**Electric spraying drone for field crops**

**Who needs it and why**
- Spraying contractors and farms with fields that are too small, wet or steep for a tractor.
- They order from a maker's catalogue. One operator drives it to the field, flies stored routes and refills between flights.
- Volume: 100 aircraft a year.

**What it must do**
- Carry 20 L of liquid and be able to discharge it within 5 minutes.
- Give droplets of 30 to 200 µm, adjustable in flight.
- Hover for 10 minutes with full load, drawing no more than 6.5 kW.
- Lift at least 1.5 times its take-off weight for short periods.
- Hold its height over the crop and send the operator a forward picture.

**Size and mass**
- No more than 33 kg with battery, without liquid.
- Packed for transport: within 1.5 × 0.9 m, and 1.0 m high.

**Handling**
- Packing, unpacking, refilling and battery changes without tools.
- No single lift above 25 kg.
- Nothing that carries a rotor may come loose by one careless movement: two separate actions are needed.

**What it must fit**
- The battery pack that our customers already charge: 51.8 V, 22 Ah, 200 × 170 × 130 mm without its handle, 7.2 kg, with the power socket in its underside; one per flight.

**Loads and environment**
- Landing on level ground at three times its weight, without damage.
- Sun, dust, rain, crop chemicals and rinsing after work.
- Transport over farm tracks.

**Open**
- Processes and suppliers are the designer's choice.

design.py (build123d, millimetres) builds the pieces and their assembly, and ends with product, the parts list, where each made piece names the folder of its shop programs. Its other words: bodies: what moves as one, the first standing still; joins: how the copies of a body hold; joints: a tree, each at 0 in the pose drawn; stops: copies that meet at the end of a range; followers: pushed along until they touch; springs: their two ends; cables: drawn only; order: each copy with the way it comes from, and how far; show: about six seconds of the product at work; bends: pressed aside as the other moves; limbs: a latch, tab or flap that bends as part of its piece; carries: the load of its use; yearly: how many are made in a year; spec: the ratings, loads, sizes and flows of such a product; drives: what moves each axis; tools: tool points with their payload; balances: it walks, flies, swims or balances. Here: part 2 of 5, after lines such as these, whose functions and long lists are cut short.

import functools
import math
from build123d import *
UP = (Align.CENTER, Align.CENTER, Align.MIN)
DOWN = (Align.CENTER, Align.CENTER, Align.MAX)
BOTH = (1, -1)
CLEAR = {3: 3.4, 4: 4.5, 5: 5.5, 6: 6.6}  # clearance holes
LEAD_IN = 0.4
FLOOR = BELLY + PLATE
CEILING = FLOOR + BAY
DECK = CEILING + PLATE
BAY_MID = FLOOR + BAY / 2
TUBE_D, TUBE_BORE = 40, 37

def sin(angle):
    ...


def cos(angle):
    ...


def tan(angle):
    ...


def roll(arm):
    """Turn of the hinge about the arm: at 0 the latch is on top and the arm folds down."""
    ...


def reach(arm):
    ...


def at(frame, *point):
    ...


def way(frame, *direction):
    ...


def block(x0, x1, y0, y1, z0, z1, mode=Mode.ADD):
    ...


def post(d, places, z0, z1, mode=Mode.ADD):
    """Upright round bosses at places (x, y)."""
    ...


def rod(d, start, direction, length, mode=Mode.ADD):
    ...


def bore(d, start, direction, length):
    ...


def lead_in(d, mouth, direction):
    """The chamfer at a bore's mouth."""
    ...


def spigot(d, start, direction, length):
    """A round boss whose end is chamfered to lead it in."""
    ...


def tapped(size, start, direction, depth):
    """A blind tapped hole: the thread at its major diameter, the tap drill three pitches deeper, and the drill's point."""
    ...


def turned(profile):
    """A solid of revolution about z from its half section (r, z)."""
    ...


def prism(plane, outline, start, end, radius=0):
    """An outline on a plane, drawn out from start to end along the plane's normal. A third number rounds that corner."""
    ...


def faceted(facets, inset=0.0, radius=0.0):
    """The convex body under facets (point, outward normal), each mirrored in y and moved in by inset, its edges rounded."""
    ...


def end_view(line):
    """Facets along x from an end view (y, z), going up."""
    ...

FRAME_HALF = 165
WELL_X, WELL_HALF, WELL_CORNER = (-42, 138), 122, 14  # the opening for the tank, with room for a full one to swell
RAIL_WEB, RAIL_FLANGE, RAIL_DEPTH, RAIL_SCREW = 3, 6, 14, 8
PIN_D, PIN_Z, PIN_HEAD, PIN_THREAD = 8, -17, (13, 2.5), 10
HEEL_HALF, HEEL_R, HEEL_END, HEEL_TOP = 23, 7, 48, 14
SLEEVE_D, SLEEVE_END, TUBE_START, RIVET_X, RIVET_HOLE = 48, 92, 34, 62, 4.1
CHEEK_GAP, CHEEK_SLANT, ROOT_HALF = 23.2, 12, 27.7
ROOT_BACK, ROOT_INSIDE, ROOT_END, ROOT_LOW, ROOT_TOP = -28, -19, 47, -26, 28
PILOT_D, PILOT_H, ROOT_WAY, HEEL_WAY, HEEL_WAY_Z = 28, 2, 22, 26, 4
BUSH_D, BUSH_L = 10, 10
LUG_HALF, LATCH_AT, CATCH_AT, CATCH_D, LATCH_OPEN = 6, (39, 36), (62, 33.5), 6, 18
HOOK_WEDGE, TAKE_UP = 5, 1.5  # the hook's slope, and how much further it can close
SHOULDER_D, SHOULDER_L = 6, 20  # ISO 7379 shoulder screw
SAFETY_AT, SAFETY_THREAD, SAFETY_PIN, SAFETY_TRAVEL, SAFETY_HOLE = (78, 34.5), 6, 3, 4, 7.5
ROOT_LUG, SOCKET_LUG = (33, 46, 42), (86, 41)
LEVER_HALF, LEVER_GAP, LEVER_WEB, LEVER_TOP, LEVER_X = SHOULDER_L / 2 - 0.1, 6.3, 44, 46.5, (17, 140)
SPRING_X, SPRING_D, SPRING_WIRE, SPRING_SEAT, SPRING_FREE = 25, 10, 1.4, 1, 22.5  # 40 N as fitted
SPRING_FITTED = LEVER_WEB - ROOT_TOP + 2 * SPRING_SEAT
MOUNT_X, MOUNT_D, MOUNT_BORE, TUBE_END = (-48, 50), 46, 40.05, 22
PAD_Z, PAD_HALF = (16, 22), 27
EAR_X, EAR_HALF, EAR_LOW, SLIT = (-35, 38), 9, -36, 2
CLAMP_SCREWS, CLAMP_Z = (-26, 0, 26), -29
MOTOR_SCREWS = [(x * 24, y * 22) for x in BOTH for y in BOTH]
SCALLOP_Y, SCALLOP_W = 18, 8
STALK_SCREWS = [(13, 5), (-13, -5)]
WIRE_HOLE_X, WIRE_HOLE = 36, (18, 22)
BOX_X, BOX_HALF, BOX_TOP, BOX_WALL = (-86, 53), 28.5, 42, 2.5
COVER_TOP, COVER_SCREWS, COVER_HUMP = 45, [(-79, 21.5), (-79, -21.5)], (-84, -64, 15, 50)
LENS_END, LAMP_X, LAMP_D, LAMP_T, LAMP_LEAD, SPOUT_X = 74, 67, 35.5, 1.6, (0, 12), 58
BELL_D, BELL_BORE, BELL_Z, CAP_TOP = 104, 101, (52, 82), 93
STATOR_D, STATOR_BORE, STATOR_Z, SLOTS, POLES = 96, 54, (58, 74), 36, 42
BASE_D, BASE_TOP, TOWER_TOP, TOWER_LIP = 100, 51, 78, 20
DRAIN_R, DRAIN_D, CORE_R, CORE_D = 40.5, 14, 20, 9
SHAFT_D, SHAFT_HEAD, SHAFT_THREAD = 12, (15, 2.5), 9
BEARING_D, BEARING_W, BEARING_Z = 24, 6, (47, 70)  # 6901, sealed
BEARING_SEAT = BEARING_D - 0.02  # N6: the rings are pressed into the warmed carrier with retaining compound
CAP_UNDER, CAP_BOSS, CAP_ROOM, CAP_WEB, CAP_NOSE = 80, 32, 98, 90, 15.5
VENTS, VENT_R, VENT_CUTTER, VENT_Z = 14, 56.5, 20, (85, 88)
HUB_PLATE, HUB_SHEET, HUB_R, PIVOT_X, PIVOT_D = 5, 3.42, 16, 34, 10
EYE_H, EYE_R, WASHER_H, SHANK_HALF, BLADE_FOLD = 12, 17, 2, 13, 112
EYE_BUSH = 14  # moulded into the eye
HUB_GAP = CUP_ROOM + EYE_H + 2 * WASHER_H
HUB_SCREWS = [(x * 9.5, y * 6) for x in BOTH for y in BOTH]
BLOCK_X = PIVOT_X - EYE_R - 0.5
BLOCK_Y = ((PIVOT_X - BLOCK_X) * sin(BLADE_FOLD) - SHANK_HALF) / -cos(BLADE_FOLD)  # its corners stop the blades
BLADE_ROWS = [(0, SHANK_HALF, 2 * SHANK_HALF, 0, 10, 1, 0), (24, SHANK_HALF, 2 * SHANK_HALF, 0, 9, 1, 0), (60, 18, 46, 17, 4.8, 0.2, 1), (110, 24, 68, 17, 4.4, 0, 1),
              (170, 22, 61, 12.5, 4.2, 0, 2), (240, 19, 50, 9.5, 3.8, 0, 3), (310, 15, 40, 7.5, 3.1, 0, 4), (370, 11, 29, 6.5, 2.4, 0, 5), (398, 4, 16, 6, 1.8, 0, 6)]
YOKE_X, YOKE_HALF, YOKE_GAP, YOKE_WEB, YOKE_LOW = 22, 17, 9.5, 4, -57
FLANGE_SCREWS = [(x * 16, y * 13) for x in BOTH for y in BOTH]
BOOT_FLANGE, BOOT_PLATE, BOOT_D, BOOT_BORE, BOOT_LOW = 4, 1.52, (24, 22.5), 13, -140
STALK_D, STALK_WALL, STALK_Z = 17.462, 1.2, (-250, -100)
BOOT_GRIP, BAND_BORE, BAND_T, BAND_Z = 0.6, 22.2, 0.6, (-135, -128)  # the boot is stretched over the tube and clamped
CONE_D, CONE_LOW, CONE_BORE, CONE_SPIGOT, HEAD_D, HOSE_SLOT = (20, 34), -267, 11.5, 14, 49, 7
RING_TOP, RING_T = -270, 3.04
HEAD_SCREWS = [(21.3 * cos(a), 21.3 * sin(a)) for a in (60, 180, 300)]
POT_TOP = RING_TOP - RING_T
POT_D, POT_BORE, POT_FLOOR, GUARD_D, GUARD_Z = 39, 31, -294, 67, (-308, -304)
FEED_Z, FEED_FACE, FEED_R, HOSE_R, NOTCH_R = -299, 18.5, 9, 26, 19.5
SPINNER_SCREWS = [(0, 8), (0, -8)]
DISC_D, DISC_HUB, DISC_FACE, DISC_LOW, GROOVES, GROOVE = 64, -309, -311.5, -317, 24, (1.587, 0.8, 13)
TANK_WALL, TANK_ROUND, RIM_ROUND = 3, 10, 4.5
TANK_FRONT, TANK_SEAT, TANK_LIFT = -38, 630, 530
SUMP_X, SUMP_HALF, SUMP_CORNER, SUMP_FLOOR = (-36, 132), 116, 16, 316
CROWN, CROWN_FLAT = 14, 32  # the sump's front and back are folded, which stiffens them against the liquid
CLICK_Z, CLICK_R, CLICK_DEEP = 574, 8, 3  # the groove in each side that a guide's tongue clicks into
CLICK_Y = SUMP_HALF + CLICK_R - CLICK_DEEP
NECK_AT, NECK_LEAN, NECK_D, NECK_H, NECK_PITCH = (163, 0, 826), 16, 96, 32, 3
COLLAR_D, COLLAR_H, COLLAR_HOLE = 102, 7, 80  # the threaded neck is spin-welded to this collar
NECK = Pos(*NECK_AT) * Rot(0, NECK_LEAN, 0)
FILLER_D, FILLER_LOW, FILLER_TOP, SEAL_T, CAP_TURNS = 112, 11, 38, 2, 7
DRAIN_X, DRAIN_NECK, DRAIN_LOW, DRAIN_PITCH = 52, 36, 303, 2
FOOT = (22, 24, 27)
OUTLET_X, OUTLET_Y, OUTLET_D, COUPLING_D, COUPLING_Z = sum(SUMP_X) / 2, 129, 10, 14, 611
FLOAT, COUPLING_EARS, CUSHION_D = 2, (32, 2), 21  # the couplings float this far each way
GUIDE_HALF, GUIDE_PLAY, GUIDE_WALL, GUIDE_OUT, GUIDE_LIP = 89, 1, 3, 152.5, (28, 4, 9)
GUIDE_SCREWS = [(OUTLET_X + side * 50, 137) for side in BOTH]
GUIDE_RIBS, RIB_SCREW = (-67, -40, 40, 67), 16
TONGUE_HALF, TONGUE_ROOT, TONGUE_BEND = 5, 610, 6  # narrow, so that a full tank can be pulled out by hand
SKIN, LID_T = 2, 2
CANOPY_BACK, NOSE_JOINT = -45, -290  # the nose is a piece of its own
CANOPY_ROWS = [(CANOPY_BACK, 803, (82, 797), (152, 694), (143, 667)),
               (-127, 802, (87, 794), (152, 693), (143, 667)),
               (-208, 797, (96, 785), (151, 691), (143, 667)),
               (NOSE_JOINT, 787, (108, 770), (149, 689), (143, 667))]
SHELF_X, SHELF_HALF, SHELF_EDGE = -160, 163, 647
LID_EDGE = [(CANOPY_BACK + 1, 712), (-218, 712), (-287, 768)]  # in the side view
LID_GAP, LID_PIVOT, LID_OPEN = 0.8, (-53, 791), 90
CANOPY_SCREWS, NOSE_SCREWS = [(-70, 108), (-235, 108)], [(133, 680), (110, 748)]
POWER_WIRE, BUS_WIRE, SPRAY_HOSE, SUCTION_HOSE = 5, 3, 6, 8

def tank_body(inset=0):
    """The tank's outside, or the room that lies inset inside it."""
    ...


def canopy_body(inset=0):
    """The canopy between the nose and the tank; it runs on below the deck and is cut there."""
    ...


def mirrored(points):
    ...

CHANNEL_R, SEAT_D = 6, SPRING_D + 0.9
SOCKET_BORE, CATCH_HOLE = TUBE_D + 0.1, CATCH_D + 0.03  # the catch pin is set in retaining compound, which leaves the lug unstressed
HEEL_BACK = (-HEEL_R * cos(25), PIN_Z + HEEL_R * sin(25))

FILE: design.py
def make_arm_socket():
    """The moving half of the hinge, bonded and riveted to the tube."""
    top = SLEEVE_D / 2
    with BuildPart() as socket:
        with BuildSketch(Plane.XZ):
            with BuildLine():
                Polyline((0, -top), (HEEL_END, -top), (HEEL_END, top), (HEEL_TOP, top), HEEL_BACK)
                ThreePointArc(HEEL_BACK, (-HEEL_R, PIN_Z), (0, -top))
            make_face()
        extrude(amount=HEEL_HALF, both=True)
        with BuildSketch(Plane.YZ.offset(HEEL_END)) as saddle:
            Circle(top)
            Rectangle(2 * HEEL_HALF, SLEEVE_D, mode=Mode.INTERSECT)
        extrude(saddle.sketch, SLEEVE_END - HEEL_END)
        with BuildSketch(Plane.YZ.offset(HEEL_END)) as lug:
            Circle(top)
            Rectangle(2 * LUG_HALF, SOCKET_LUG[1], align=(Align.CENTER, Align.MIN))
            fillet(lug.vertices().filter_by(lambda v: 0 < v.Y < top), CHANNEL_R)
            Rectangle(2 * HEEL_HALF, 2 * SOCKET_LUG[1], mode=Mode.INTERSECT)
        extrude(amount=SOCKET_LUG[0] - HEEL_END)
        bore(SOCKET_BORE, (TUBE_START, 0, 0), (1, 0, 0), SLEEVE_END)
        lead_in(SOCKET_BORE, (SLEEVE_END, 0, 0), (-1, 0, 0))
        bore(HEEL_WAY, (-HEEL_R, 0, HEEL_WAY_Z), (1, 0, 0), SLEEVE_END)
        bore(BUSH_D, (0, -HEEL_HALF, PIN_Z), (0, 1, 0), 2 * HEEL_HALF)
        for side in BOTH:
            lead_in(BUSH_D, (0, side * HEEL_HALF, PIN_Z), (0, -side, 0))
        bore(CATCH_HOLE, (CATCH_AT[0], -LUG_HALF, CATCH_AT[1]), (0, 1, 0), 2 * LUG_HALF)
        bore(SAFETY_HOLE, (SAFETY_AT[0], -LUG_HALF, SAFETY_AT[1]), (0, 1, 0), 2 * LUG_HALF)
        bore(RIVET_HOLE, (RIVET_X, -HEEL_HALF, 0), (0, 1, 0), 2 * HEEL_HALF)
    return socket.part


def make_heel_liner():
    """The leads are drawn over its round lip as the arm folds."""
    (x, z), start, length, lip = HEEL_BACK, (-2 * HEEL_R, 0, HEEL_WAY_Z), TUBE_START - 1 + 2 * HEEL_R, 2
    back = Plane((x, 0, z), z_dir=(SLEEVE_D / 2 - z, 0, x - HEEL_TOP))
    with BuildPart() as liner:
        rod(HEEL_WAY + 4, start, (1, 0, 0), length)
        split(bisect_by=back, keep=Keep.BOTTOM)
        spigot(HEEL_WAY - 0.2, start, (1, 0, 0), length)
        split(bisect_by=back.offset(-lip))
        bore(HEEL_WAY - 2.4, start, (1, 0, 0), length)
        fillet(liner.faces().sort_by(Axis.X)[0].inner_wires()[0].edges(), 1.5)
    return liner.part


PIN_FIT = PIN_D - 0.03
PIN_PROFILE = [(PIN_FIT / 2 - 0.4, -2 * ROOT_HALF), (PIN_FIT / 2, 0.4 - 2 * ROOT_HALF), (PIN_FIT / 2, 0), (PIN_HEAD[0] / 2, 0), (PIN_HEAD[0] / 2, PIN_HEAD[1] - 1), (PIN_HEAD[0] / 2 - 1, PIN_HEAD[1])]


def make_hinge_pin():
    with BuildPart() as pin:
        add(turned([(0, PIN_PROFILE[0][1]), *PIN_PROFILE, (0, PIN_HEAD[1])]))
        tapped(5, (0, 0, -2 * ROOT_HALF), (0, 0, 1), PIN_THREAD)
    return pin.part


LEVER_RELIEF = 1.7  # corners of the hook's mouth


def make_latch_lever():
    """Its hook is a self-locking wedge: the spring drives it down behind the catch pin until the heel is tight on the root's bridge."""
    (px, pz), (cx, cz) = LATCH_AT, CATCH_AT
    back, tip = LEVER_X
    heel = pz + ((px - back) * sin(LATCH_OPEN) - (pz - ROOT_TOP)) / cos(LATCH_OPEN)  # meets the root when the latch is open
    low, centre = ROOT_TOP + 1, (px, pz - (cx - px) * tan(HOOK_WEDGE))
    outline = [(back, LEVER_TOP), (back, heel), (px - 2, low), (SOCKET_LUG[0], low), (SOCKET_LUG[0] + 8, low + 4, 8), (tip - 16, low + 4), (tip - 11, LEVER_WEB, 3.5), (tip, LEVER_WEB), (tip, LEVER_TOP)]
    with BuildPart() as lever:
        with BuildSketch(mode=Mode.PRIVATE) as mouth:
            with Locations(centre):
                Circle(math.dist(centre, CATCH_AT) + CATCH_D / 2)
            with Locations((cx - 7, cz + CATCH_D / 2 + TAKE_UP)):
                Rectangle(20, 20, align=(Align.MIN, Align.MAX), mode=Mode.INTERSECT)
            fillet(mouth.vertices().group_by(Axis.Y)[-1], LEVER_RELIEF)
        mouth = Plane.XZ * mouth.sketch
        add(prism(Plane.XZ, outline, -LEVER_HALF, LEVER_HALF))
        extrude(mouth, LEVER_HALF, both=True, mode=Mode.SUBTRACT)
        block(back, tip, -LEVER_GAP, LEVER_GAP, low, LEVER_WEB, Mode.SUBTRACT)
        bore(SHOULDER_D, (px, -LEVER_HALF, pz), (0, 1, 0), 2 * LEVER_HALF)
        bore(SAFETY_THREAD, (SAFETY_AT[0], 0, SAFETY_AT[1]), (0, 1, 0), LEVER_HALF)
        post(SEAT_D, [(SPRING_X, 0)], LEVER_WEB, LEVER_WEB + SPRING_SEAT, Mode.SUBTRACT)
    return lever.part


PLUNGER_THREAD, PLUNGER_HEX = LEVER_HALF - LEVER_GAP - 0.1, 5


def make_safety_catch():
    """An index plunger in the lever's cheek: its pin stands in the socket's lug unless the knob is held out."""
    with BuildPart() as body:
        with BuildSketch():
            RegularPolygon(4, 6, major_radius=False)
        extrude(amount=PLUNGER_HEX)
        post(SAFETY_THREAD, [(0, 0)], -PLUNGER_THREAD, 0)
        post(SAFETY_PIN + 0.06, [(0, 0)], -PLUNGER_THREAD, PLUNGER_HEX, Mode.SUBTRACT)
    return body.part


def make_safety_pin():
    r, tip, knob = SAFETY_PIN / 2, -PLUNGER_THREAD - SAFETY_TRAVEL, PLUNGER_HEX
    return turned([(0, tip), (r - 0.3, tip), (r, tip + 0.3), (r, knob), (4, knob), (4, knob + 3), (6.5, knob + 6), (6.5, knob + 8), (5, knob + 9), (0, knob + 9)])


def ring(outer, inner, z0, z1):
    with BuildPart() as part:
        post(outer, [(0, 0)], z0, z1)
        post(inner, [(0, 0)], z0, z1, Mode.SUBTRACT)
    return part.part


def make_latch_spring():
    return ring(SPRING_D, SPRING_D - 2 * SPRING_WIRE, 0, SPRING_FITTED)


def make_arm_tube(arm):
    """Riveted at the hinge; at the far end two set screws enter it and keep the rotor upright."""
    length, across = reach(arm), Vector(0, cos(roll(arm)), -sin(roll(arm)))
    with BuildPart() as tube:
        rod(TUBE_D, (TUBE_START, 0, 0), (1, 0, 0), length + TUBE_END - TUBE_START)
        bore(TUBE_BORE, (0, 0, 0), (1, 0, 0), length + TUBE_END)
        bore(RIVET_HOLE, (RIVET_X, -TUBE_D / 2, 0), (0, 1, 0), TUBE_D)
        bore(3.1, Vector(length, 0, 0) - across * TUBE_D / 2, across, TUBE_D)
    return tube.part


# ---- Rotor drive

STALK_THREAD = 8


def mount_section(bore_d=MOUNT_BORE):
    """The extruded section (y, z): a ring with a pad above and an ear below."""
    with BuildSketch() as section:
        Circle(MOUNT_D / 2)
        with Locations((0, sum(PAD_Z) / 2)):
            Rectangle(2 * PAD_HALF, PAD_Z[1] - PAD_Z[0])
        with Locations((0, EAR_LOW)):
            Rectangle(2 * EAR_HALF, -EAR_LOW, align=(Align.CENTER, Align.MIN))
        with Locations((0, PAD_Z[1])):
            Rectangle(2 * PAD_HALF, 5, align=(Align.CENTER, Align.MIN), mode=Mode.SUBTRACT)
        fillet(section.vertices().filter_by(lambda v: abs(math.hypot(v.X, v.Y) - MOUNT_D / 2) < 0.01 and v.Y < PAD_Z[1] - 1), 1)
        Circle(bore_d / 2, mode=Mode.SUBTRACT)
    return section.sketch


EAR_ROOT = -MOUNT_D / 2 - 0.5


def make_motor_mount():
    with BuildPart() as mount:
        extrude(Plane.YZ.offset(MOUNT_X[0]) * mount_section(), MOUNT_X[1] - MOUNT_X[0])
        for end, ear in zip(MOUNT_X, EAR_X):
            lead_in(MOUNT_BORE, (end, 0, 0), (-end, 0, 0))
            block(end, ear, -EAR_HALF, EAR_HALF, EAR_LOW, EAR_ROOT, Mode.SUBTRACT)
        block(*MOUNT_X, -SLIT / 2, SLIT / 2, EAR_LOW, 0, Mode.SUBTRACT)
        with BuildSketch(Plane.XY.offset(PAD_Z[0])):
            with Locations(*((x, math.copysign(SCALLOP_Y + 10, y)) for x, y in MOTOR_SCREWS)):
                SlotOverall(20, SCALLOP_W, rotation=90)
        extrude(amount=-MOUNT_D, mode=Mode.SUBTRACT)
        post(CLEAR[4], MOTOR_SCREWS, *PAD_Z, Mode.SUBTRACT)
        with BuildSketch(Plane.XY.offset(PAD_Z[1])):
            with Locations((WIRE_HOLE_X, 0)):
                RectangleRounded(*WIRE_HOLE, 4.5)
        extrude(amount=-PAD_Z[1], mode=Mode.SUBTRACT)
        for x in CLAMP_SCREWS:
            bore(4, (x, 0, CLAMP_Z), (0, 1, 0), EAR_HALF)
            bore(CLEAR[4], (x, 0, CLAMP_Z), (0, -1, 0), EAR_HALF)
        bore(3, (0, -MOUNT_D / 2, 0), (0, 1, 0), MOUNT_D)
        for x, y in STALK_SCREWS:
            tapped(4, (x, y, EAR_LOW), (0, 0, 1), STALK_THREAD)
    return mount.part


def box_plan():
    with BuildSketch() as plan:
        with Locations((sum(BOX_X) / 2, 0)):
            RectangleRounded(BOX_X[1] - BOX_X[0], 2 * BOX_HALF, 5)
    return plan.sketch


BOX_FLOOR, COVER_THREAD = PAD_Z[1] + BOX_WALL, 7


def make_controller_housing():
    with BuildPart() as housing:
        extrude(Plane.XY.offset(PAD_Z[1]) * box_plan(), BOX_TOP - PAD_Z[1])
        with BuildSketch(Plane.XY.offset(BOX_FLOOR)) as room:
            with Locations((sum(BOX_X) / 2, 0)):
                Rectangle(BOX_X[1] - BOX_X[0] - 2 * BOX_WALL, 2 * (BOX_HALF - BOX_WALL))
            with Locations(*((x, math.copysign(BOX_HALF - 1, y)) for x, y in MOTOR_SCREWS)):
                SlotOverall(20, 9, rotation=90, mode=Mode.SUBTRACT)
            with Locations(*((x - 5, math.copysign(BOX_HALF - 2, y)) for x, y in COVER_SCREWS)):
                RectangleRounded(18, 18, 4, mode=Mode.SUBTRACT)
            fillet(room.vertices().filter_by(lambda v: abs(v.Y) > BOX_HALF - BOX_WALL - 0.01 or v.X < BOX_X[0] + BOX_WALL + 0.01), 3.5)
        extrude(amount=BOX_TOP, mode=Mode.SUBTRACT)
        with BuildSketch(Plane.XY.offset(PAD_Z[1])):
            with Locations((WIRE_HOLE_X, 0)):
                RectangleRounded(*WIRE_HOLE, 4.5)
        extrude(amount=BOX_WALL, mode=Mode.SUBTRACT)
        post(CLEAR[4], MOTOR_SCREWS, PAD_Z[1], BOX_TOP, Mode.SUBTRACT)
        for x, y in COVER_SCREWS:
            tapped(3, (x, y, BOX_TOP), (0, 0, -1), COVER_THREAD)
    return housing.part


KEEPER_D, KEEPER_BORE, PHASE_HOLE = BEARING_SEAT - 0.05, 20.5, 18


def make_housing_cover():
    """Its spigot centres the motor and keeps the lower bearing in."""
    x0, x1, half, top = COVER_HUMP
    with BuildPart() as cover:
        extrude(Plane.XY.offset(BOX_TOP) * box_plan(), COVER_TOP - BOX_TOP)
        add(prism(Plane.XY, [(x0, -half), (x1, -half), (x1, half), (x0, half)], COVER_TOP, top, 4))
        spigot(KEEPER_D, (0, 0, COVER_TOP), (0, 0, 1), BEARING_Z[0] - COVER_TOP)
        post(KEEPER_BORE, [(0, 0)], BOX_TOP, BEARING_Z[0], Mode.SUBTRACT)
        post(PHASE_HOLE, [(-DRAIN_R, 0)], BOX_TOP, COVER_TOP, Mode.SUBTRACT)
        post(CLEAR[4], MOTOR_SCREWS, BOX_TOP, COVER_TOP, Mode.SUBTRACT)
        post(CLEAR[3], COVER_SCREWS, BOX_TOP, COVER_TOP, Mode.SUBTRACT)
    return cover.part


def circle_of(radius, count, start=0):
    return [(radius * cos(start + 360 * k / count), radius * sin(start + 360 * k / count)) for k in range(count)]


STATOR_SEAT = STATOR_BORE - 0.04
CARRIER_OUTSIDE = [(STATOR_SEAT / 2 - 0.8, TOWER_TOP), (STATOR_SEAT / 2, TOWER_TOP - 0.8), (STATOR_SEAT / 2, STATOR_Z[0]), (30, STATOR_Z[0]), (30, BASE_TOP),
                   (BASE_D / 2 - 0.5, BASE_TOP), (BASE_D / 2, BASE_TOP - 0.5), (BASE_D / 2, COVER_TOP)]
CARRIER_INSIDE = [(BEARING_SEAT / 2 + 0.5, COVER_TOP), (BEARING_SEAT / 2, COVER_TOP + 0.5), (BEARING_SEAT / 2, BEARING_Z[1] + BEARING_W), (TOWER_LIP / 2, BEARING_Z[1] + BEARING_W), (TOWER_LIP / 2, TOWER_TOP)]
DRAINS, CORE_HOLES = circle_of(DRAIN_R, 6), circle_of(CORE_R, 8)


def make_stator_carrier():
    with BuildPart() as carrier:
        add(turned([*CARRIER_OUTSIDE, *CARRIER_INSIDE]))
        post(DRAIN_D, DRAINS, COVER_TOP, BASE_TOP, Mode.SUBTRACT)
        post(CORE_D, CORE_HOLES, COVER_TOP, TOWER_TOP, Mode.SUBTRACT)
        post(4, MOTOR_SCREWS, COVER_TOP, BASE_TOP, Mode.SUBTRACT)
    return carrier.part


SPACER_D, SPACER_L = BEARING_D - 0.1, BEARING_Z[1] - BEARING_Z[0] - BEARING_W


def make_bearing_spacer():
    return ring(SPACER_D, KEEPER_BORE, 0, SPACER_L)


SPACER_BORE = SHAFT_D + 0.1


def make_shaft_spacer():
    """The shaft's screw clamps the inner rings through it, and leaves the balls free."""
    return ring(CAP_NOSE, SPACER_BORE, 0, SPACER_L)


CAP_BORE, CAP_FIT, CAP_SPIGOT = SHAFT_D - 0.03, BELL_BORE + 0.08, BEARING_Z[1] + BEARING_W  # the magnet ring is pressed on the spigot
CAP_OUTSIDE = [(CAP_FIT / 2 - LEAD_IN, CAP_SPIGOT), (CAP_FIT / 2, CAP_SPIGOT + LEAD_IN), (CAP_FIT / 2, BELL_Z[1]), (BELL_D / 2, BELL_Z[1]), (BELL_D / 2, CAP_TOP - 3), (BELL_D / 2 - 8, CAP_TOP)]


def make_bell_cap():
    with BuildPart() as cap:
        add(turned([*CAP_OUTSIDE, (CAP_BORE / 2, CAP_TOP), (CAP_BORE / 2, CAP_SPIGOT)]))
        add(ring(CAP_ROOM, CAP_NOSE, CAP_SPIGOT, CAP_UNDER), mode=Mode.SUBTRACT)
        add(ring(CAP_ROOM, CAP_BOSS, CAP_UNDER, CAP_WEB - 1), mode=Mode.SUBTRACT)
        post(VENT_CUTTER, circle_of(VENT_R, VENTS), *VENT_Z, Mode.SUBTRACT)
        post(4, HUB_SCREWS, CAP_SPIGOT, CAP_TOP, Mode.SUBTRACT)
    return cap.part


SHAFT_LOW = BEARING_Z[0] + 0.2
SHAFT_PROFILE = [(SHAFT_D / 2 - 0.5, SHAFT_LOW), (SHAFT_D / 2, SHAFT_LOW + 0.5), (SHAFT_D / 2, CAP_TOP), (SHAFT_HEAD[0] / 2, CAP_TOP),
                 (SHAFT_HEAD[0] / 2, CAP_TOP + SHAFT_HEAD[1] - 0.5), (SHAFT_HEAD[0] / 2 - 0.5, CAP_TOP + SHAFT_HEAD[1])]


def make_motor_shaft():
    """Its head takes the lift from the bell and centres the propeller's hub."""
    with BuildPart() as shaft:
        add(turned([(0, SHAFT_LOW), *SHAFT_PROFILE, (0, SHAFT_PROFILE[-1][1])]))
        tapped(5, (0, 0, SHAFT_LOW), (0, 0, 1), SHAFT_THREAD)
    return shaft.part


@functools.cache
def make_stator():
    with BuildPart() as stator:
        with BuildSketch(Plane.XY.offset(STATOR_Z[0])):
            Circle(STATOR_D / 2)
            with PolarLocations(0, SLOTS, 180 / SLOTS):
                Polygon((34, -1.3), (46, -2.3), (46, -0.8), (49, -0.8), (49, 0.8), (46, 0.8), (46, 2.3), (34, 1.3), align=None, mode=Mode.SUBTRACT)
            Circle(STATOR_BORE / 2, mode=Mode.SUBTRACT)
        extrude(amount=STATOR_Z[1] - STATOR_Z[0])
    return stator.part


WINDING_LOW = STATOR_Z[0] - 3.5


def make_windings():
    with BuildPart() as windings:
        for z0, z1 in ((WINDING_LOW + 1, STATOR_Z[0]), (STATOR_Z[1], STATOR_Z[1] + 3)):
            with BuildSketch(Plane.XY.offset(z0)):
                with PolarLocations(0, SLOTS):
                    Polygon((34.5, -2.8), (45.5, -3.7), (45.5, 3.7), (34.5, 2.8), align=None)
            extrude(amount=z1 - z0)
        with BuildSketch(Plane.XY.offset(STATOR_Z[0])):
            with PolarLocations(0, SLOTS, 180 / SLOTS):
                Polygon((35, -1.2), (45, -2), (45, 2), (35, 1.2), align=None)
        extrude(amount=STATOR_Z[1] - STATOR_Z[0])
        add(ring(90, 72, WINDING_LOW, WINDING_LOW + 1))
    return windings.part


def make_magnet_ring():
    with BuildPart() as rotor:
        add(ring(BELL_D, BELL_BORE, *BELL_Z))
        with PolarLocations(0, POLES):
            with Locations((STATOR_D / 2 + 0.4, 0, STATOR_Z[0])):
                Box(2.5, 6, STATOR_Z[1] - STATOR_Z[0], align=(Align.MIN, Align.CENTER, Align.MIN))
    return rotor.part


DRIVER_X, DRIVER_HALF, DRIVER_TOP = (-72, 20), 16, 33  # the potted block ends short of the wire hole
SOCKET_X, SOCKET_TOP, PHASE_Z, PHASE_PITCH, FEED_LEAD_Z = (10, 23), 40.5, 36.5, 4.2, 35


def make_speed_controller():
    """The motor's pigtails plug into the inner face of its socket block, and the arm's leads into the outer one."""
    inner, outer = DRIVER_X
    with BuildPart() as controller:
        add(box_of(outer - inner, 2 * DRIVER_HALF, BOX_FLOOR, DRIVER_TOP, 3, (sum(DRIVER_X) / 2, 0)))
        block(*SOCKET_X, -12, 12, BOX_FLOOR, SOCKET_TOP)
        for x in (inner + 6, inner + 17):
            rod(10, (x, -13, DRIVER_TOP + 2), (0, 1, 0), 26)  # capacitors
    return controller.part


SPOUT_HALF, SPOUT_END, SPOUT_LOW = 9.5, 67, -29


def spout(inset):
    """A hood under the lens, open below and toward the mount."""
    start, half = MOUNT_X[1] - inset, SPOUT_HALF - inset
    with BuildPart() as hood:
        add(prism(Plane.XY, [(start, half + 0.4), (start, -half - 0.4), (SPOUT_END - inset, -half, 4 - inset), (SPOUT_END - inset, half, 4 - inset)], SPOUT_LOW - 20, -10))
    return hood.part


def lens_form():
    with BuildPart() as form:
        with BuildSketch() as half:
            Polygon((MOUNT_X[1], 0), (MOUNT_X[1], 21), (LAMP_X, 20.5), (LENS_END, 18.5), (LENS_END, 0), align=None)
            fillet(half.vertices().sort_by_distance((LENS_END, 18.5, 0))[0], 3)
        revolve(axis=Axis.X)
        add(spout(0))
    return form.part


def make_lamp_lens():
    """A clear cap on the mount's end; the hose and the atomiser's lead leave through its spout."""
    start, fit, form, way_out = MOUNT_X[1], MOUNT_BORE - 0.15, lens_form(), spout(SKIN)
    with BuildPart() as lens:
        add(form)
        rod(fit, (start, 0, 0), (-1, 0, 0), 3)
        with BuildSketch():
            Polygon((start - 3, 0), (start - 3, 18.3), (LAMP_X, 18), (LAMP_X, 17), (LENS_END - 2.5, 15.5), (LENS_END - 2.5, 0), align=None)
        revolve(axis=Axis.X, mode=Mode.SUBTRACT)
        add(way_out, mode=Mode.SUBTRACT)
        extrude(way_out.faces().sort_by(Axis.X)[0], 3, mode=Mode.SUBTRACT)
        split(bisect_by=Plane.XY.offset(SPOUT_LOW))
    return lens.part


def make_lamp_board():
    with BuildPart() as board:
        post(LAMP_D, [(0, 0)], 0, LAMP_T)
    return board.part


# ---- Propeller

def hub_plan():
    with BuildSketch() as plan:
        SlotCenterToCenter(2 * PIVOT_X, 2 * HUB_R)
    return plan.sketch


PIVOTS, PIVOT_FIT, HUB_WINDOW = [(PIVOT_X, 0), (-PIVOT_X, 0)], PIVOT_D - 0.05, 10
BAY_HALF, BAY_WEB, BAY_CORNER = 13.5, 2, 3.5  # the bays in the block where the heads of the hub's screws stand


def make_hub():
    """The plate is screwed hard on the bosses; disc springs set the blades' friction."""
    with BuildPart() as hub:
        extrude(hub_plan(), HUB_PLATE)
        block(-BLOCK_X, BLOCK_X, -BLOCK_Y, BLOCK_Y, HUB_PLATE, HUB_PLATE + HUB_GAP)
        for side in BOTH:
            add(box_of(2 * BAY_HALF, HUB_R, HUB_PLATE, HUB_PLATE + HUB_GAP, BAY_CORNER, (0, side * (BAY_WEB + HUB_R / 2))), mode=Mode.SUBTRACT)
        for x, y in PIVOTS:
            spigot(PIVOT_FIT, (x, y, HUB_PLATE), (0, 0, 1), HUB_GAP)
        post(5, PIVOTS, 0, HUB_PLATE + HUB_GAP, Mode.SUBTRACT)
        post(CLEAR[4], HUB_SCREWS, 0, HUB_PLATE + HUB_GAP, Mode.SUBTRACT)
        post(SHAFT_HEAD[0] + 0.05, [(0, 0)], 0, SHAFT_HEAD[1] + 0.3, Mode.SUBTRACT)
        lead_in(SHAFT_HEAD[0] + 0.05, (0, 0, 0), (0, 0, 1))
        bore(HUB_WINDOW, (0, -HUB_R, HUB_PLATE + HUB_GAP / 2), (0, 1, 0), 2 * HUB_R)
    return hub.part


def make_hub_plate():
    """It fits the pivots' screws closely, and so shares the blades' pull with the bosses."""
    with BuildPart() as plate:
        extrude(hub_plan(), HUB_SHEET)
        post(5.2, PIVOTS, 0, HUB_SHEET, Mode.SUBTRACT)
        post(CAP_HEAD[4][0] + 0.6, HUB_SCREWS, 0, HUB_SHEET, Mode.SUBTRACT)  # the hub's screws go in through these
    return plate.part


def eased(rows, x):
    """The row at x, on curves through the rows that never overshoot them."""
    rates = [[(v - u) / (b[0] - a[0]) for u, v in zip(a, b)] for a, b in zip(rows, rows[1:])]
    slopes = [rates[0], *([2 * p * q / (p + q) if p * q > 0 else 0 for p, q in zip(a, b)] for a, b in zip(rates, rates[1:])), rates[-1]]
    k = max(i for i, row in enumerate(rows[:-1]) if row[0] <= x)
    h = rows[k + 1][0] - rows[k][0]
    t = (x - rows[k][0]) / h
    return [(1 + 2 * t) * (1 - t) ** 2 * a + t * (1 - t) ** 2 * h * p + t * t * (3 - 2 * t) * b + t * t * (t - 1) * h * q for a, b, p, q in zip(rows[k], rows[k + 1], slopes[k], slopes[k + 1])]


CHORD_STEPS = (0, 0.06, 0.18, 0.35, 0.6, 0.82, 0.94, 1)
AEROFOIL, SHANK = (0, 0.55, 0.9, 1, 0.8, 0.42, 0.15, 0), (0, 0.6, 0.95, 1, 1, 0.95, 0.6, 0)
BLADE_STATIONS = [BLADE_ROWS[-1][0] * k / 32 for k in range(33)]
EYE_GROOVE, EYE_WEB = (11.5, 13.1), 4.5
SHANK_RIBS, SHANK_RIB = (0.07, 0.285, 0.5, 0.715, 0.93), 3.8  # their places as parts of the chord, and their width
FLUTE_ROWS = [(10, 3), (24, 3), (36, 3.2), (46, 3.6), (56, 4.4)]  # span, and the skin left over the flutes


def blade_section(span, hand):
    """Points of the upper and the lower face from the leading edge back. Both edges end in a narrow land."""
    _, lead, chord, pitch, thick, blunt, cone = eased(BLADE_ROWS, span)
    land, faces = 1 + 1.8 * blunt, []
    for side in BOTH:
        points = []
        for step, foil, shank in zip(CHORD_STEPS, AEROFOIL, SHANK):
            camber = 0.14 * chord * step * (1 - step) * (1 - blunt)
            half = land / 2 + (thick - land) / 2 * (foil + (shank - foil) * blunt)
            along = lead - step * chord
            points.append(Vector(span, hand * along * cos(pitch), cone + along * sin(pitch) + camber + side * half))
        faces.append(points)
    return faces


def make_blade_bush():
    return ring(EYE_BUSH, PIVOT_D, -EYE_H / 2, EYE_H / 2)


def shank_flutes(hand):
    """The hollows between the ribs under the shank, which run out into the aerofoil."""
    def section(span, skin, ribs):
        upper = [(step, *point) for step, point in zip(CHORD_STEPS, blade_section(span, hand)[0])]
        half, draft = SHANK_RIB / 2 / eased(BLADE_ROWS, span)[2], hand * 0.3
        (_, x, y0, z0), (_, _, y1, z1) = eased(upper, ribs[0] + half), eased(upper, ribs[1] - half)
        return Wire.make_polygon([(x, y0, z0 - skin), (x, y1, z1 - skin), (x, y1 - draft, -EYE_H), (x, y0 + draft, -EYE_H)])

    outlines = [[Face(section(*row, ribs)) for row in FLUTE_ROWS] for ribs in zip(SHANK_RIBS, SHANK_RIBS[1:])]
    with BuildPart() as flutes:
        for sections in outlines:
            loft(sections, ruled=True)
        Cone(EYE_R - 1.2, EYE_R - 0.2, 2 * EYE_H, mode=Mode.SUBTRACT)
    return flutes.part

@functools.cache
def make_blade(hand):
    """The root bears 3.7 kN at full speed, so the grooves that keep its walls even are narrow and run the way the pull does."""
    def section(span):
        upper, lower = blade_section(span, hand)
        curves = [Edge.make_spline(points, parameters=list(CHORD_STEPS)) for points in (upper, lower[::-1])]
        return Face(Wire([curves[0], Edge.make_line(upper[-1], lower[-1]), curves[1], Edge.make_line(lower[0], upper[0])]))

    sections, flutes = [section(span) for span in BLADE_STATIONS], shank_flutes(hand)
    inner, outer = EYE_GROOVE
    with BuildPart() as blade:
        loft(sections)
        with BuildSketch():
            Circle(EYE_R)
        extrude(amount=EYE_H / 2, both=True, taper=3)
        add(flutes, mode=Mode.SUBTRACT)
        post(EYE_BUSH, [(0, 0)], -EYE_H, EYE_H, Mode.SUBTRACT)
        for side in BOTH:
            add(turned([(inner, side * EYE_H / 2), (inner + 0.1, side * EYE_WEB / 2), (outer - 0.1, side * EYE_WEB / 2), (outer, side * EYE_H / 2)]), mode=Mode.SUBTRACT)
    return blade.part


def make_anticlockwise_blade():
    return make_blade(1)


def make_clockwise_blade():
    return make_blade(-1)


# ---- Spray stalk

FLANGE_THREAD = 8


def make_stalk_yoke():
    with BuildPart() as yoke:
        add(prism(Plane.XY, [(x * YOKE_X, y * YOKE_HALF) for x, y in ((-1, -1), (1, -1), (1, 1), (-1, 1))], YOKE_LOW, EAR_LOW, 3))
        block(-YOKE_X, YOKE_X, -YOKE_GAP, YOKE_GAP, YOKE_LOW, EAR_LOW - YOKE_WEB, Mode.SUBTRACT)
        post(CLEAR[4], STALK_SCREWS, YOKE_LOW, EAR_LOW, Mode.SUBTRACT)
        for x, y in FLANGE_SCREWS:
            tapped(3, (x, y, YOKE_LOW), (0, 0, 1), FLANGE_THREAD)
    return yoke.part


def make_stalk_boot():
    """The rubber length that lets the stalk give way to a knock."""
    under = YOKE_LOW - BOOT_FLANGE
    with BuildPart() as boot:
        add(prism(Plane.XY, [(x * YOKE_X, y * (YOKE_HALF + 1)) for x, y in ((-1, -1), (1, -1), (1, 1), (-1, 1))], under, YOKE_LOW, 5))
        add(turned([(0, under), (BOOT_D[0] / 2, under), (BOOT_D[1] / 2, BOOT_LOW), (0, BOOT_LOW)]))
        post(BOOT_BORE, [(0, 0)], BOOT_LOW, YOKE_LOW, Mode.SUBTRACT)
        post(STALK_D - BOOT_GRIP, [(0, 0)], BOOT_LOW, STALK_Z[1], Mode.SUBTRACT)
        post(CLEAR[3], FLANGE_SCREWS, under, YOKE_LOW, Mode.SUBTRACT)
    return boot.part


def make_boot_clamp():
    """A one-ear clamp, drawn with its ear pinched."""
    r = BAND_BORE / 2
    with BuildPart() as clamp:
        post(BAND_BORE + 2 * BAND_T, [(0, 0)], *BAND_Z)
        block(-r - 3, 0, -3, 3, *BAND_Z)
        post(BAND_BORE, [(0, 0)], *BAND_Z, Mode.SUBTRACT)
    return clamp.part


def make_boot_plate():
    """Clamps the boot's flange to the yoke."""
    with BuildPart() as plate:
        with BuildSketch():
            RectangleRounded(2 * YOKE_X, 2 * (YOKE_HALF + 1), 5)
        extrude(amount=BOOT_PLATE)
        post(BOOT_D[0] + 0.5, [(0, 0)], 0, BOOT_PLATE, Mode.SUBTRACT)
        post(CLEAR[3], FLANGE_SCREWS, 0, BOOT_PLATE, Mode.SUBTRACT)
    return plate.part


def make_stalk_tube():
    return ring(STALK_D, STALK_D - 2 * STALK_WALL, *STALK_Z)


CONE_FIT, CONE_RECESS = STALK_D - 2 * STALK_WALL - 0.06, (23, 3)
CONE_OUTSIDE = [(CONE_FIT / 2 - 0.5, STALK_Z[0] + CONE_SPIGOT), (CONE_FIT / 2, STALK_Z[0] + CONE_SPIGOT - 0.5), (CONE_FIT / 2, STALK_Z[0]), (CONE_D[0] / 2, STALK_Z[0]),
                (CONE_D[1] / 2, CONE_LOW), (HEAD_D / 2, CONE_LOW), (HEAD_D / 2, RING_TOP)]
CONE_INSIDE = [(CONE_RECESS[0] / 2, RING_TOP), (CONE_RECESS[0] / 2, RING_TOP + CONE_RECESS[1]), (CONE_BORE / 2, RING_TOP + CONE_RECESS[1]), (CONE_BORE / 2, STALK_Z[0] + CONE_SPIGOT)]
HOSE_SLOT_TOP = STALK_Z[0] + 6


def hose_notch(start, z0, z1):
    """The hose's way down to the feed, open toward +x."""
    with BuildSketch(Plane.XY.offset(z0)) as notch:
        with Locations((start + 20, 0)):
            SlotOverall(40, HOSE_SLOT)
    return extrude(notch.sketch, z1 - z0, mode=Mode.PRIVATE)


def make_atomiser_cone():
    notch = hose_notch(0, RING_TOP, HOSE_SLOT_TOP)
    with BuildPart() as cone:
        add(turned([*CONE_OUTSIDE, *CONE_INSIDE]))
        add(notch, mode=Mode.SUBTRACT)
        post(CLEAR[3], HEAD_SCREWS, RING_TOP, CONE_LOW, Mode.SUBTRACT)
    return cone.part


SPINNER_LEAD = (-4, 0)


def make_atomiser_plate():
    notch = hose_notch(NOTCH_R, 0, RING_T)
    with BuildPart() as plate:
        post(HEAD_D + 1, [(0, 0)], 0, RING_T)
        add(notch, mode=Mode.SUBTRACT)
        post(CLEAR[3], [*HEAD_SCREWS, *SPINNER_SCREWS], 0, RING_T, Mode.SUBTRACT)
        post(7, [SPINNER_LEAD], 0, RING_T, Mode.SUBTRACT)
    return plate.part


POT_FLANGE, POT_HOLE, FEED_THREAD, FEED_D = POT_TOP - 5, 5.6, 8.5, 2.5
POT_OUTSIDE = [(HEAD_D / 2, POT_TOP), (HEAD_D / 2, POT_FLANGE), (POT_D / 2, POT_FLANGE), (POT_D / 2, GUARD_Z[1]), (GUARD_D / 2 - 1, GUARD_Z[1]), (GUARD_D / 2, GUARD_Z[1] - 1), (GUARD_D / 2, GUARD_Z[0])]


def make_atomiser_housing():
    """Liquid comes in at the side and drops on the disc beside its hub."""
    notch = hose_notch(NOTCH_R + 1, POT_FLANGE, POT_TOP)
    with BuildPart() as pot:
        add(turned([*POT_OUTSIDE, (POT_HOLE / 2, GUARD_Z[0]), (POT_HOLE / 2, POT_FLOOR), (POT_BORE / 2, POT_FLOOR), (POT_BORE / 2, POT_TOP)]))
        add(notch, mode=Mode.SUBTRACT)
        post(3, HEAD_SCREWS, POT_FLANGE, POT_TOP, Mode.SUBTRACT)
        bore(9, (FEED_FACE, 0, FEED_Z), (1, 0, 0), 3)
        tapped(5, (FEED_FACE, 0, FEED_Z), (-1, 0, 0), FEED_THREAD)
        post(FEED_D, [(FEED_R, 0)], GUARD_Z[0], FEED_Z, Mode.SUBTRACT)
    return pot.part


DISC_BORE, DISC_STUD = 4, 14.5  # screwed on the M4 shaft, which turns so that drag tightens it
DISC_TOP = [(6, DISC_HUB), (6, DISC_FACE), (DISC_D / 2, DISC_FACE), (DISC_D / 2, DISC_FACE - 2.5)]
DISC_UNDER = [(DISC_D / 2, DISC_FACE - 2.5), (10, DISC_LOW)]


def make_atomiser_disc():
    width, depth, start = GROOVE
    with BuildPart() as disc:
        add(turned([(DISC_BORE / 2, DISC_HUB), *DISC_TOP, DISC_UNDER[1], (DISC_BORE / 2, DISC_LOW)]))
        with BuildSketch(Plane.XY.offset(DISC_FACE)):
            with PolarLocations(start + 15 - width / 2, GROOVES):
                SlotOverall(30, width)
        extrude(amount=-depth, mode=Mode.SUBTRACT)
    return disc.part


def make_atomiser_motor():
    with BuildPart() as motor:
        post(28, [(0, 0)], POT_TOP - 6, POT_TOP)
        post(21, [(0, 0)], POT_TOP - 15, POT_TOP)
        post(3, SPINNER_SCREWS, POT_TOP - 4, POT_TOP, Mode.SUBTRACT)
    return motor.part


def make_atomiser_rotor():
    with BuildPart() as rotor:
        post(28, [(0, 0)], POT_TOP - 19, POT_TOP - 6.3)
        post(21.4, [(0, 0)], POT_TOP - 15.3, POT_TOP, Mode.SUBTRACT)
        post(5, [(0, 0)], DISC_HUB, POT_TOP - 18)
        post(DISC_BORE, [(0, 0)], DISC_HUB - DISC_STUD, DISC_HUB)
    return rotor.part


ELBOW_TOP, BANJO_L, BANJO_THREAD, ELBOW_STAND = 15, 12, 4, HOSE_R - FEED_FACE


def make_feed_elbow():
    """A banjo: it stands still, hose upward, while its hollow bolt is screwed in toward -x."""
    with BuildPart() as elbow:
        rod(8.6, (0, 0, 0), (1, 0, 0), BANJO_L)
        post(7, [(ELBOW_STAND, 0)], 0, 5)
        post(10.5, [(ELBOW_STAND, 0)], 5, ELBOW_TOP)
        post(6, [(ELBOW_STAND, 0)], 6, ELBOW_TOP, Mode.SUBTRACT)
        post(FEED_D, [(ELBOW_STAND, 0)], 0, 6, Mode.SUBTRACT)
        bore(5.1, (0, 0, 0), (1, 0, 0), BANJO_L)
        bore(7, (ELBOW_STAND - 2, 0, 0), (1, 0, 0), 4)
    return elbow.part


def make_banjo_bolt():
    with BuildPart() as bolt:
        add(keyed(turned([(0, -BANJO_THREAD), (2.5, -BANJO_THREAD), (2.5, BANJO_L), (4, BANJO_L), (4, BANJO_L + 3), (0, BANJO_L + 3)]), 3, BANJO_L + 3, 2.2))
        post(FEED_D, [(0, 0)], -BANJO_THREAD, ELBOW_STAND + 2, Mode.SUBTRACT)
        bore(FEED_D - 0.1, (-2.5, 0, ELBOW_STAND), (1, 0, 0), 5)
    return bolt.part


# ---- Tank

NECK_BORE, DRAIN_BORE, DRAIN_HOLE = 74, 24, 30


def make_tank():
    with BuildPart() as tank:
        add(tank_body())
        add(tank_body(TANK_WALL), mode=Mode.SUBTRACT)
        bore(COLLAR_HOLE, at(NECK, 0, 0, COLLAR_H), way(NECK, 0, 0, -1), 2 * TANK_WALL)
        bore(DRAIN_HOLE, (DRAIN_X, 0, SUMP_FLOOR), (0, 0, 1), 2 * TANK_WALL)
        post(OUTLET_D, mirrored([(OUTLET_X, OUTLET_Y)]), TANK_SEAT, TANK_SEAT + 2 * TANK_WALL, Mode.SUBTRACT)
    return tank.part


NECK_FLANGE, NECK_RELIEF, NECK_ROOT = COLLAR_H + 3, COLLAR_H + 9, NECK_D - 4.2
NECK_PILOT = [(COLLAR_HOLE / 2 - 0.2, COLLAR_H - TANK_WALL), (COLLAR_HOLE / 2 - 0.2, COLLAR_H), (COLLAR_D / 2 - 1, COLLAR_H), (COLLAR_D / 2 - 1, NECK_FLANGE)]


def make_filler_neck():
    with BuildPart() as neck:
        add(turned([*NECK_PILOT, (NECK_ROOT / 2, NECK_FLANGE), (NECK_ROOT / 2, NECK_RELIEF), (NECK_D / 2, NECK_RELIEF), (NECK_D / 2, NECK_H), (NECK_BORE / 2, NECK_H), (NECK_BORE / 2, COLLAR_H - TANK_WALL)]))
    return neck.part


DRAIN_H = SUMP_FLOOR - DRAIN_LOW
DRAIN_FLANGE, DRAIN_RELIEF, DRAIN_ROOT = (44, DRAIN_H - 2), DRAIN_H - 5, DRAIN_NECK - 3
PICKUP_ROOF, PICKUP_TOP, WINDOW_D, DIP_Y = 36, 48, 8, 5
WINDOW_Z = DRAIN_H + TANK_WALL + WINDOW_D / 2
DRAIN_PILOT = [(DRAIN_HOLE / 2 - 1.2, PICKUP_TOP), (DRAIN_HOLE / 2 - 0.2, PICKUP_TOP - 1), (DRAIN_HOLE / 2 - 0.2, DRAIN_H), (DRAIN_FLANGE[0] / 2, DRAIN_H), (DRAIN_FLANGE[0] / 2, DRAIN_FLANGE[1])]


def make_drain_neck():
    """Its head stands in the sump: liquid comes in by the windows, passes the strainer and leaves by the dip tubes in its roof.
    The tubes are pushed in on the bench, fed through the tank and drawn out at the outlets before neck and spigots are welded."""
    with BuildPart() as neck:
        add(turned([(0, PICKUP_TOP), *DRAIN_PILOT, (DRAIN_ROOT / 2, DRAIN_FLANGE[1]), (DRAIN_ROOT / 2, DRAIN_RELIEF), (DRAIN_NECK / 2, DRAIN_RELIEF), (DRAIN_NECK / 2, 0), (0, 0)]))
        post(DRAIN_BORE, [(0, 0)], 0, PICKUP_ROOF, Mode.SUBTRACT)
        post(SUCTION_HOSE, mirrored([(0, DIP_Y)]), PICKUP_ROOF, PICKUP_TOP, Mode.SUBTRACT)
        for x, y in circle_of(1, 4):
            bore(WINDOW_D, (0, 0, WINDOW_Z), (x, y, 0), DRAIN_HOLE)
    return neck.part


SEAL_TOP = NECK_H + SEAL_T - 0.6  # the cap squeezes its foam seal by 30%
FILLER_OUTSIDE = [(FILLER_D / 2 - 4, FILLER_TOP), (FILLER_D / 2, FILLER_TOP - 3), (FILLER_D / 2, FILLER_LOW)]
GRIPS, GRIP_D, GRIP_R, GRIP_LOW, VENT_SEAT, VENT_PITCH = 8, 60, 83, FILLER_LOW + 6, 12, 1.5


def make_filler_cap():
    with BuildPart() as cap:
        add(turned([*FILLER_OUTSIDE, (NECK_D / 2, FILLER_LOW), (NECK_D / 2, SEAL_TOP), (VENT_SEAT / 2, SEAL_TOP), (VENT_SEAT / 2, FILLER_TOP)]))
        post(GRIP_D, circle_of(GRIP_R, GRIPS, 180 / GRIPS), GRIP_LOW, FILLER_TOP, Mode.SUBTRACT)
    return cap.part


SEAL_D = (NECK_D - 0.5, NECK_BORE + 8)


def make_cap_seal():
    return ring(*SEAL_D, 0, SEAL_T)


def make_breather():
    with BuildPart() as vent:
        post(VENT_SEAT, [(0, 0)], -8, 0)
        post(20, [(0, 0)], 0, 5)
        chamfer(vent.edges().sort_by(Axis.Z)[-1], 1.5)
        post(7, [(0, 0)], -8, 2, Mode.SUBTRACT)
    return vent.part


def make_sump_strainer():
    """A screw cap with its seal and a mesh sleeve, whose open end turns freely in the drain neck's bore."""
    top = PICKUP_ROOF - 1
    with BuildPart() as strainer:
        post(DRAIN_NECK + 8, [(0, 0)], -4, 10)
        post(DRAIN_NECK, [(0, 0)], 0, 10, Mode.SUBTRACT)
        post(2, circle_of(DRAIN_NECK / 2 + 4.4, 16), -4, 10, Mode.SUBTRACT)
        post(DRAIN_BORE - 4, [(0, 0)], 0, top)
        spigot(DRAIN_BORE - 0.3, (0, 0, top - 4), (0, 0, 1), 4)
        post(DRAIN_BORE - 6.5, [(0, 0)], 2, top, Mode.SUBTRACT)
        with Locations((0, 0, 4)):
            with PolarLocations(0, 3):
                Box(DRAIN_BORE, 5, top - 10, align=UP, mode=Mode.SUBTRACT)
    return strainer.part


FOOT_NOTCH = (10, 11)


def make_tank_foot():
    """The tank stands on four of these when it is out of the aircraft."""
    length, width, high = FOOT
    with BuildPart() as foot:
        add(prism(Plane.XY, [(x * length / 2, y * width / 2) for x, y in ((-1, -1), (1, -1), (1, 1), (-1, 1))], -high, 0, 3))
        block(-length, length, -FOOT_NOTCH[0] / 2, FOOT_NOTCH[0] / 2, -high, FOOT_NOTCH[1] - high, Mode.SUBTRACT)
    return foot.part


SPIGOT_FLANGE, SPIGOT_D, SPIGOT_LOW, SPIGOT_TOP, BARB = 1.5, 8, -13, 14, 5


def make_outlet_spigot():
    with BuildPart() as outlet:
        post(OUTLET_D, [(0, 0)], 0, SPIGOT_TOP - 2 * BARB)
        with Locations((0, 0, SPIGOT_TOP), (0, 0, SPIGOT_TOP - BARB)):
            Cone(3.8, 3.1, BARB, align=DOWN)  # for the dip tube
        post(COUPLING_D, [(0, 0)], -SPIGOT_FLANGE, 0)
        post(SPIGOT_D, [(0, 0)], SPIGOT_LOW, 0)
        chamfer(outlet.edges().sort_by(Axis.Z)[0], 1)
        post(5, [(0, 0)], SPIGOT_LOW, SPIGOT_TOP, Mode.SUBTRACT)
    return outlet.part


def make_outlet_coupling():
    low = COUPLING_Z - TANK_SEAT
    with BuildPart() as coupling:
        post(COUPLING_D, [(0, 0)], low - 6, -SPIGOT_FLANGE - 0.3)
        rod(10, (0, 0, low), (1, 0, 0), 13)
        add(box_of(COUPLING_EARS[0], COUPLING_D - 1, DECK - TANK_SEAT, DECK - TANK_SEAT + COUPLING_EARS[1], 3))  # its ears slide on the deck
        post(SPIGOT_D + 0.1, [(0, 0)], SPIGOT_LOW - 0.5, 0, Mode.SUBTRACT)
        with Locations((0, 0, -SPIGOT_FLANGE - 0.3)):
            Cone(SPIGOT_D / 2, COUPLING_D / 2 - 1, 3, align=DOWN, mode=Mode.SUBTRACT)  # the funnel takes up the tank's play
        post(5, [(0, 0)], low - 2.5, 0, Mode.SUBTRACT)
        bore(4.8, (0, 0, low), (1, 0, 0), 13)
    return coupling.part


GUIDE_HEAD, EAR_ROOF, GUIDE_FACE = DECK + 2.5, DECK + COUPLING_EARS[1] + 0.3, SUMP_HALF + GUIDE_PLAY
CUSHION_T = 4


def make_coupling_cushion():
    """A sponge ring that centres the coupling and lets it follow the spigot."""
    return ring(CUSHION_D, COUPLING_D, 0, CUSHION_T)


def make_tank_guide():
    """One side of the well. The shoulder rests on its pad, its wedges locate the sump's corners, its tongue clicks into the tank's groove,
    and its wall and ribs shut the leads into their duct."""
    face, back, low, web = GUIDE_FACE, GUIDE_FACE + GUIDE_WALL, FLOOR + 0.3, FRAME_HALF - RAIL_WEB
    flat = (SUMP_X[1] - SUMP_X[0]) / 2 - CROWN - SUMP_CORNER
    wedge, (lip_l, lip_t, lip_h), rib = SUMP_CORNER - 2, GUIDE_LIP, RIB_SCREW + 4
    with BuildPart() as guide:
        for end in BOTH:
            add(prism(Plane.XY, [(end * flat, back), (end * flat, face), (end * (flat + wedge), face - wedge), (end * (flat + wedge + 5), face - wedge), (end * (flat + wedge + 5), back)], low, TANK_SEAT))
        chamfer(guide.edges().group_by(Axis.Z)[-1].filter_by(lambda e: abs(e.center().Y - face + wedge / 2) < 0.01), 3)
        block(-GUIDE_HALF, GUIDE_HALF, face, GUIDE_OUT, DECK, TANK_SEAT)
        block(-GUIDE_HALF, GUIDE_HALF, face, back, low, CEILING - 0.3)
        block(WELL_CORNER - GUIDE_HALF, GUIDE_HALF - WELL_CORNER, face, back, low, DECK)
        for x in (-GUIDE_HALF, GUIDE_HALF - lip_l):
            add(prism(Plane.YZ, [(GUIDE_OUT - lip_t, TANK_SEAT), (GUIDE_OUT, TANK_SEAT), (GUIDE_OUT, TANK_SEAT + lip_h), (GUIDE_OUT - lip_t / 2, TANK_SEAT + lip_h)], x, x + lip_l))
        for x in GUIDE_RIBS:
            block(x - 4, x + 4, back, web, BAY_MID - rib, BAY_MID - rib + 5)
            block(x - 4, x + 4, web - 8, web, BAY_MID - rib, BAY_MID + rib)
            block(x - 4, x + 4, web - 2, web, BAY_MID - 5, BAY_MID + 5, Mode.SUBTRACT)  # clears the tips of the stands' screws
            for row in BOTH:
                bore(2.4, (x, web, BAY_MID + row * RIB_SCREW), (0, -1, 0), 8)
        for side in BOTH:
            block(side * TONGUE_HALF, side * (TONGUE_HALF + 2), face, back, low, TONGUE_ROOT, Mode.SUBTRACT)
        block(-TONGUE_HALF, TONGUE_HALF, face, back, low, low + 1, Mode.SUBTRACT)
        with BuildSketch(Plane.YZ):
            with Locations((CLICK_Y, CLICK_Z)):
                Circle(CLICK_R - 0.3)
                Rectangle(2 * (CLICK_Y - face), 2 * CLICK_R, mode=Mode.SUBTRACT)
                Rectangle(CLICK_R, 2 * CLICK_R, align=(Align.MIN, Align.CENTER), mode=Mode.SUBTRACT)
        extrude(amount=TONGUE_HALF, both=True)
        add(box_of(COUPLING_EARS[0] + 2 * FLOAT, COUPLING_D - 1 + 2 * FLOAT, DECK, EAR_ROOF, 3, (0, OUTLET_Y)), mode=Mode.SUBTRACT)
        post(CUSHION_D + 0.1, [(0, OUTLET_Y)], EAR_ROOF, TANK_SEAT, Mode.SUBTRACT)
        screws = [(x - OUTLET_X, y) for x, y in GUIDE_SCREWS]
        post(CLEAR[3], screws, DECK, TANK_SEAT, Mode.SUBTRACT)
        post(6.5, screws, GUIDE_HEAD, TANK_SEAT, Mode.SUBTRACT)
    return guide.part


# ---- Canopy

FLANGE_T, FLANGE_Y, CANOPY_SEAM, LUG_DRAFT = 2.5, 96, 0.2, 2
BACK_WALL = [(0, 764), (101, 760), (136, LID_EDGE[0][1] - LID_GAP)]  # its upper edge (y, z)
BRIDGE_SCREWS = [(18, 750), (-18, 750)]
SHELF_VENT = (SHELF_X - 14, DECK + 12)  # drilled where the sprue stood
ARM_NOTCH = (-221, -143, 128, DECK + 7)  # clears a front arm's root: x from and to, y, z


def lid_prism(gap):
    """All that lies over the lid's edge, widened by gap."""
    with BuildSketch() as side:
        Polygon(*LID_EDGE[::-1], (LID_EDGE[0][0], 820), (LID_EDGE[-1][0], 820), align=None)
        if gap:
            offset(amount=gap, kind=Kind.INTERSECTION)
    return extrude(Plane.XZ * side.sketch, FRAME_HALF, both=True, mode=Mode.PRIVATE)


def shelf(inset):
    """The fairing over a front arm's hinge."""
    waist = CANOPY_ROWS[0][4]
    return faceted([((SHELF_X, 0, 0), (1, 0, 0)), ((SHELF_X - 8, SHELF_HALF, 0), (1, 1, 0)), ((NOSE_JOINT + 8, SHELF_HALF, 0), (-1, 0.4, 0)), ((NOSE_JOINT + 0.5, 0, 0), (-1, 0, 0)),
                    *end_view([(SHELF_HALF, DECK), (SHELF_HALF, SHELF_EDGE), (waist[0] - 2, waist[1])]), ((0, 0, waist[1]), (0, 0, 1)), ((0, 0, DECK - 5), (0, 0, -1))], inset)


@functools.cache
def canopy_form():
    """The right side as a solid, run on past the joint with the nose."""
    with BuildPart() as form:
        add(canopy_body())
        extrude(form.faces().sort_by(Axis.X)[0], 30)
        add(shelf(0) & Solid.make_box(400, 100, 100, Plane((-400, 135, 600))))
        split(bisect_by=Plane.XY.offset(DECK))
        split(bisect_by=Plane.ZX.offset(CANOPY_SEAM))
        add(prism(Plane.YZ, [*BACK_WALL, (200, BACK_WALL[-1][1]), (200, 820), (0, 820)], CANOPY_BACK - SKIN, CANOPY_BACK + 1), mode=Mode.SUBTRACT)
    return form.part


@functools.cache
def canopy_shell():
    """The right side as moulded, with its floor flange and its half of the wall toward the tank."""
    x0, x1, y0, z1 = ARM_NOTCH
    opening = lid_prism(LID_GAP)
    with BuildPart() as room:
        add([canopy_body(SKIN), shelf(SKIN)])
        block(CANOPY_BACK - SKIN, 0, 0, 200, DECK - 10, 820, Mode.SUBTRACT)
        add(prism(Plane.XY, [(-300, FLANGE_Y), (x0 - 6, FLANGE_Y), (x0, 200), (-300, 200)], DECK - 10, DECK + FLANGE_T), mode=Mode.SUBTRACT)
        add(prism(Plane.XY, [(0, FLANGE_Y), (0, 200), (x1, 200), (x1 + 6, FLANGE_Y)], DECK - 10, DECK + FLANGE_T), mode=Mode.SUBTRACT)
        for y, z in NOSE_SCREWS:
            with BuildSketch(Plane((NOSE_JOINT, y - 6, z), x_dir=(1, 0, 0), z_dir=(0, 1, 0))):
                Rectangle(2 * (FLANGE_T - 9 * tan(LUG_DRAFT)), 12)
            extrude(amount=25, taper=-LUG_DRAFT, mode=Mode.SUBTRACT)
    with BuildPart() as side:
        add(canopy_form())
        split(bisect_by=Plane.YZ.offset(NOSE_JOINT))
        add(room.part, mode=Mode.SUBTRACT)
        add(split(opening, Plane.YZ.offset(CANOPY_BACK - SKIN), Keep.BOTTOM, mode=Mode.PRIVATE), mode=Mode.SUBTRACT)
        block(NOSE_JOINT, LID_EDGE[-1][0], 0, FRAME_HALF, LID_EDGE[-1][1] - 1, 820, Mode.SUBTRACT)
        block(x0, x1, y0, 200, DECK, z1, Mode.SUBTRACT)
        add(prism(Plane.YZ, [(0, DECK), (FLANGE_Y, DECK), (FLANGE_Y, DECK + 3), (0, DECK + 6)], CANOPY_BACK - SKIN, CANOPY_BACK), mode=Mode.SUBTRACT)  # drains, and clears the frame's screws
    return side.part


def canopy_holes():
    """Start, direction, diameter and depth of the holes in the right side."""
    return [*(((x, y, DECK), (0, 0, 1), CLEAR[3], FLANGE_T + 2) for x, y in CANOPY_SCREWS),
            *(((NOSE_JOINT, y, z), (1, 0, 0), 3.2, FLANGE_T + 2) for y, z in NOSE_SCREWS),
            ((CANOPY_BACK, *BRIDGE_SCREWS[0]), (-1, 0, 0), 3.2, SKIN + 2),
            ((SHELF_VENT[0], SHELF_HALF + 1, SHELF_VENT[1]), (0, -1, 0), 3.4, SKIN + 3)]


@functools.cache
def canopy_side():
    with BuildPart() as side:
        add(canopy_shell())
        for start, direction, d, depth in canopy_holes():
            bore(d, start, direction, depth)
    return side.part


def make_canopy_right():
    return canopy_side()


def make_canopy_left():
    with BuildPart() as side:
        add(canopy_side())
        mirror(about=Plane.XZ, mode=Mode.REPLACE)
    return side.part
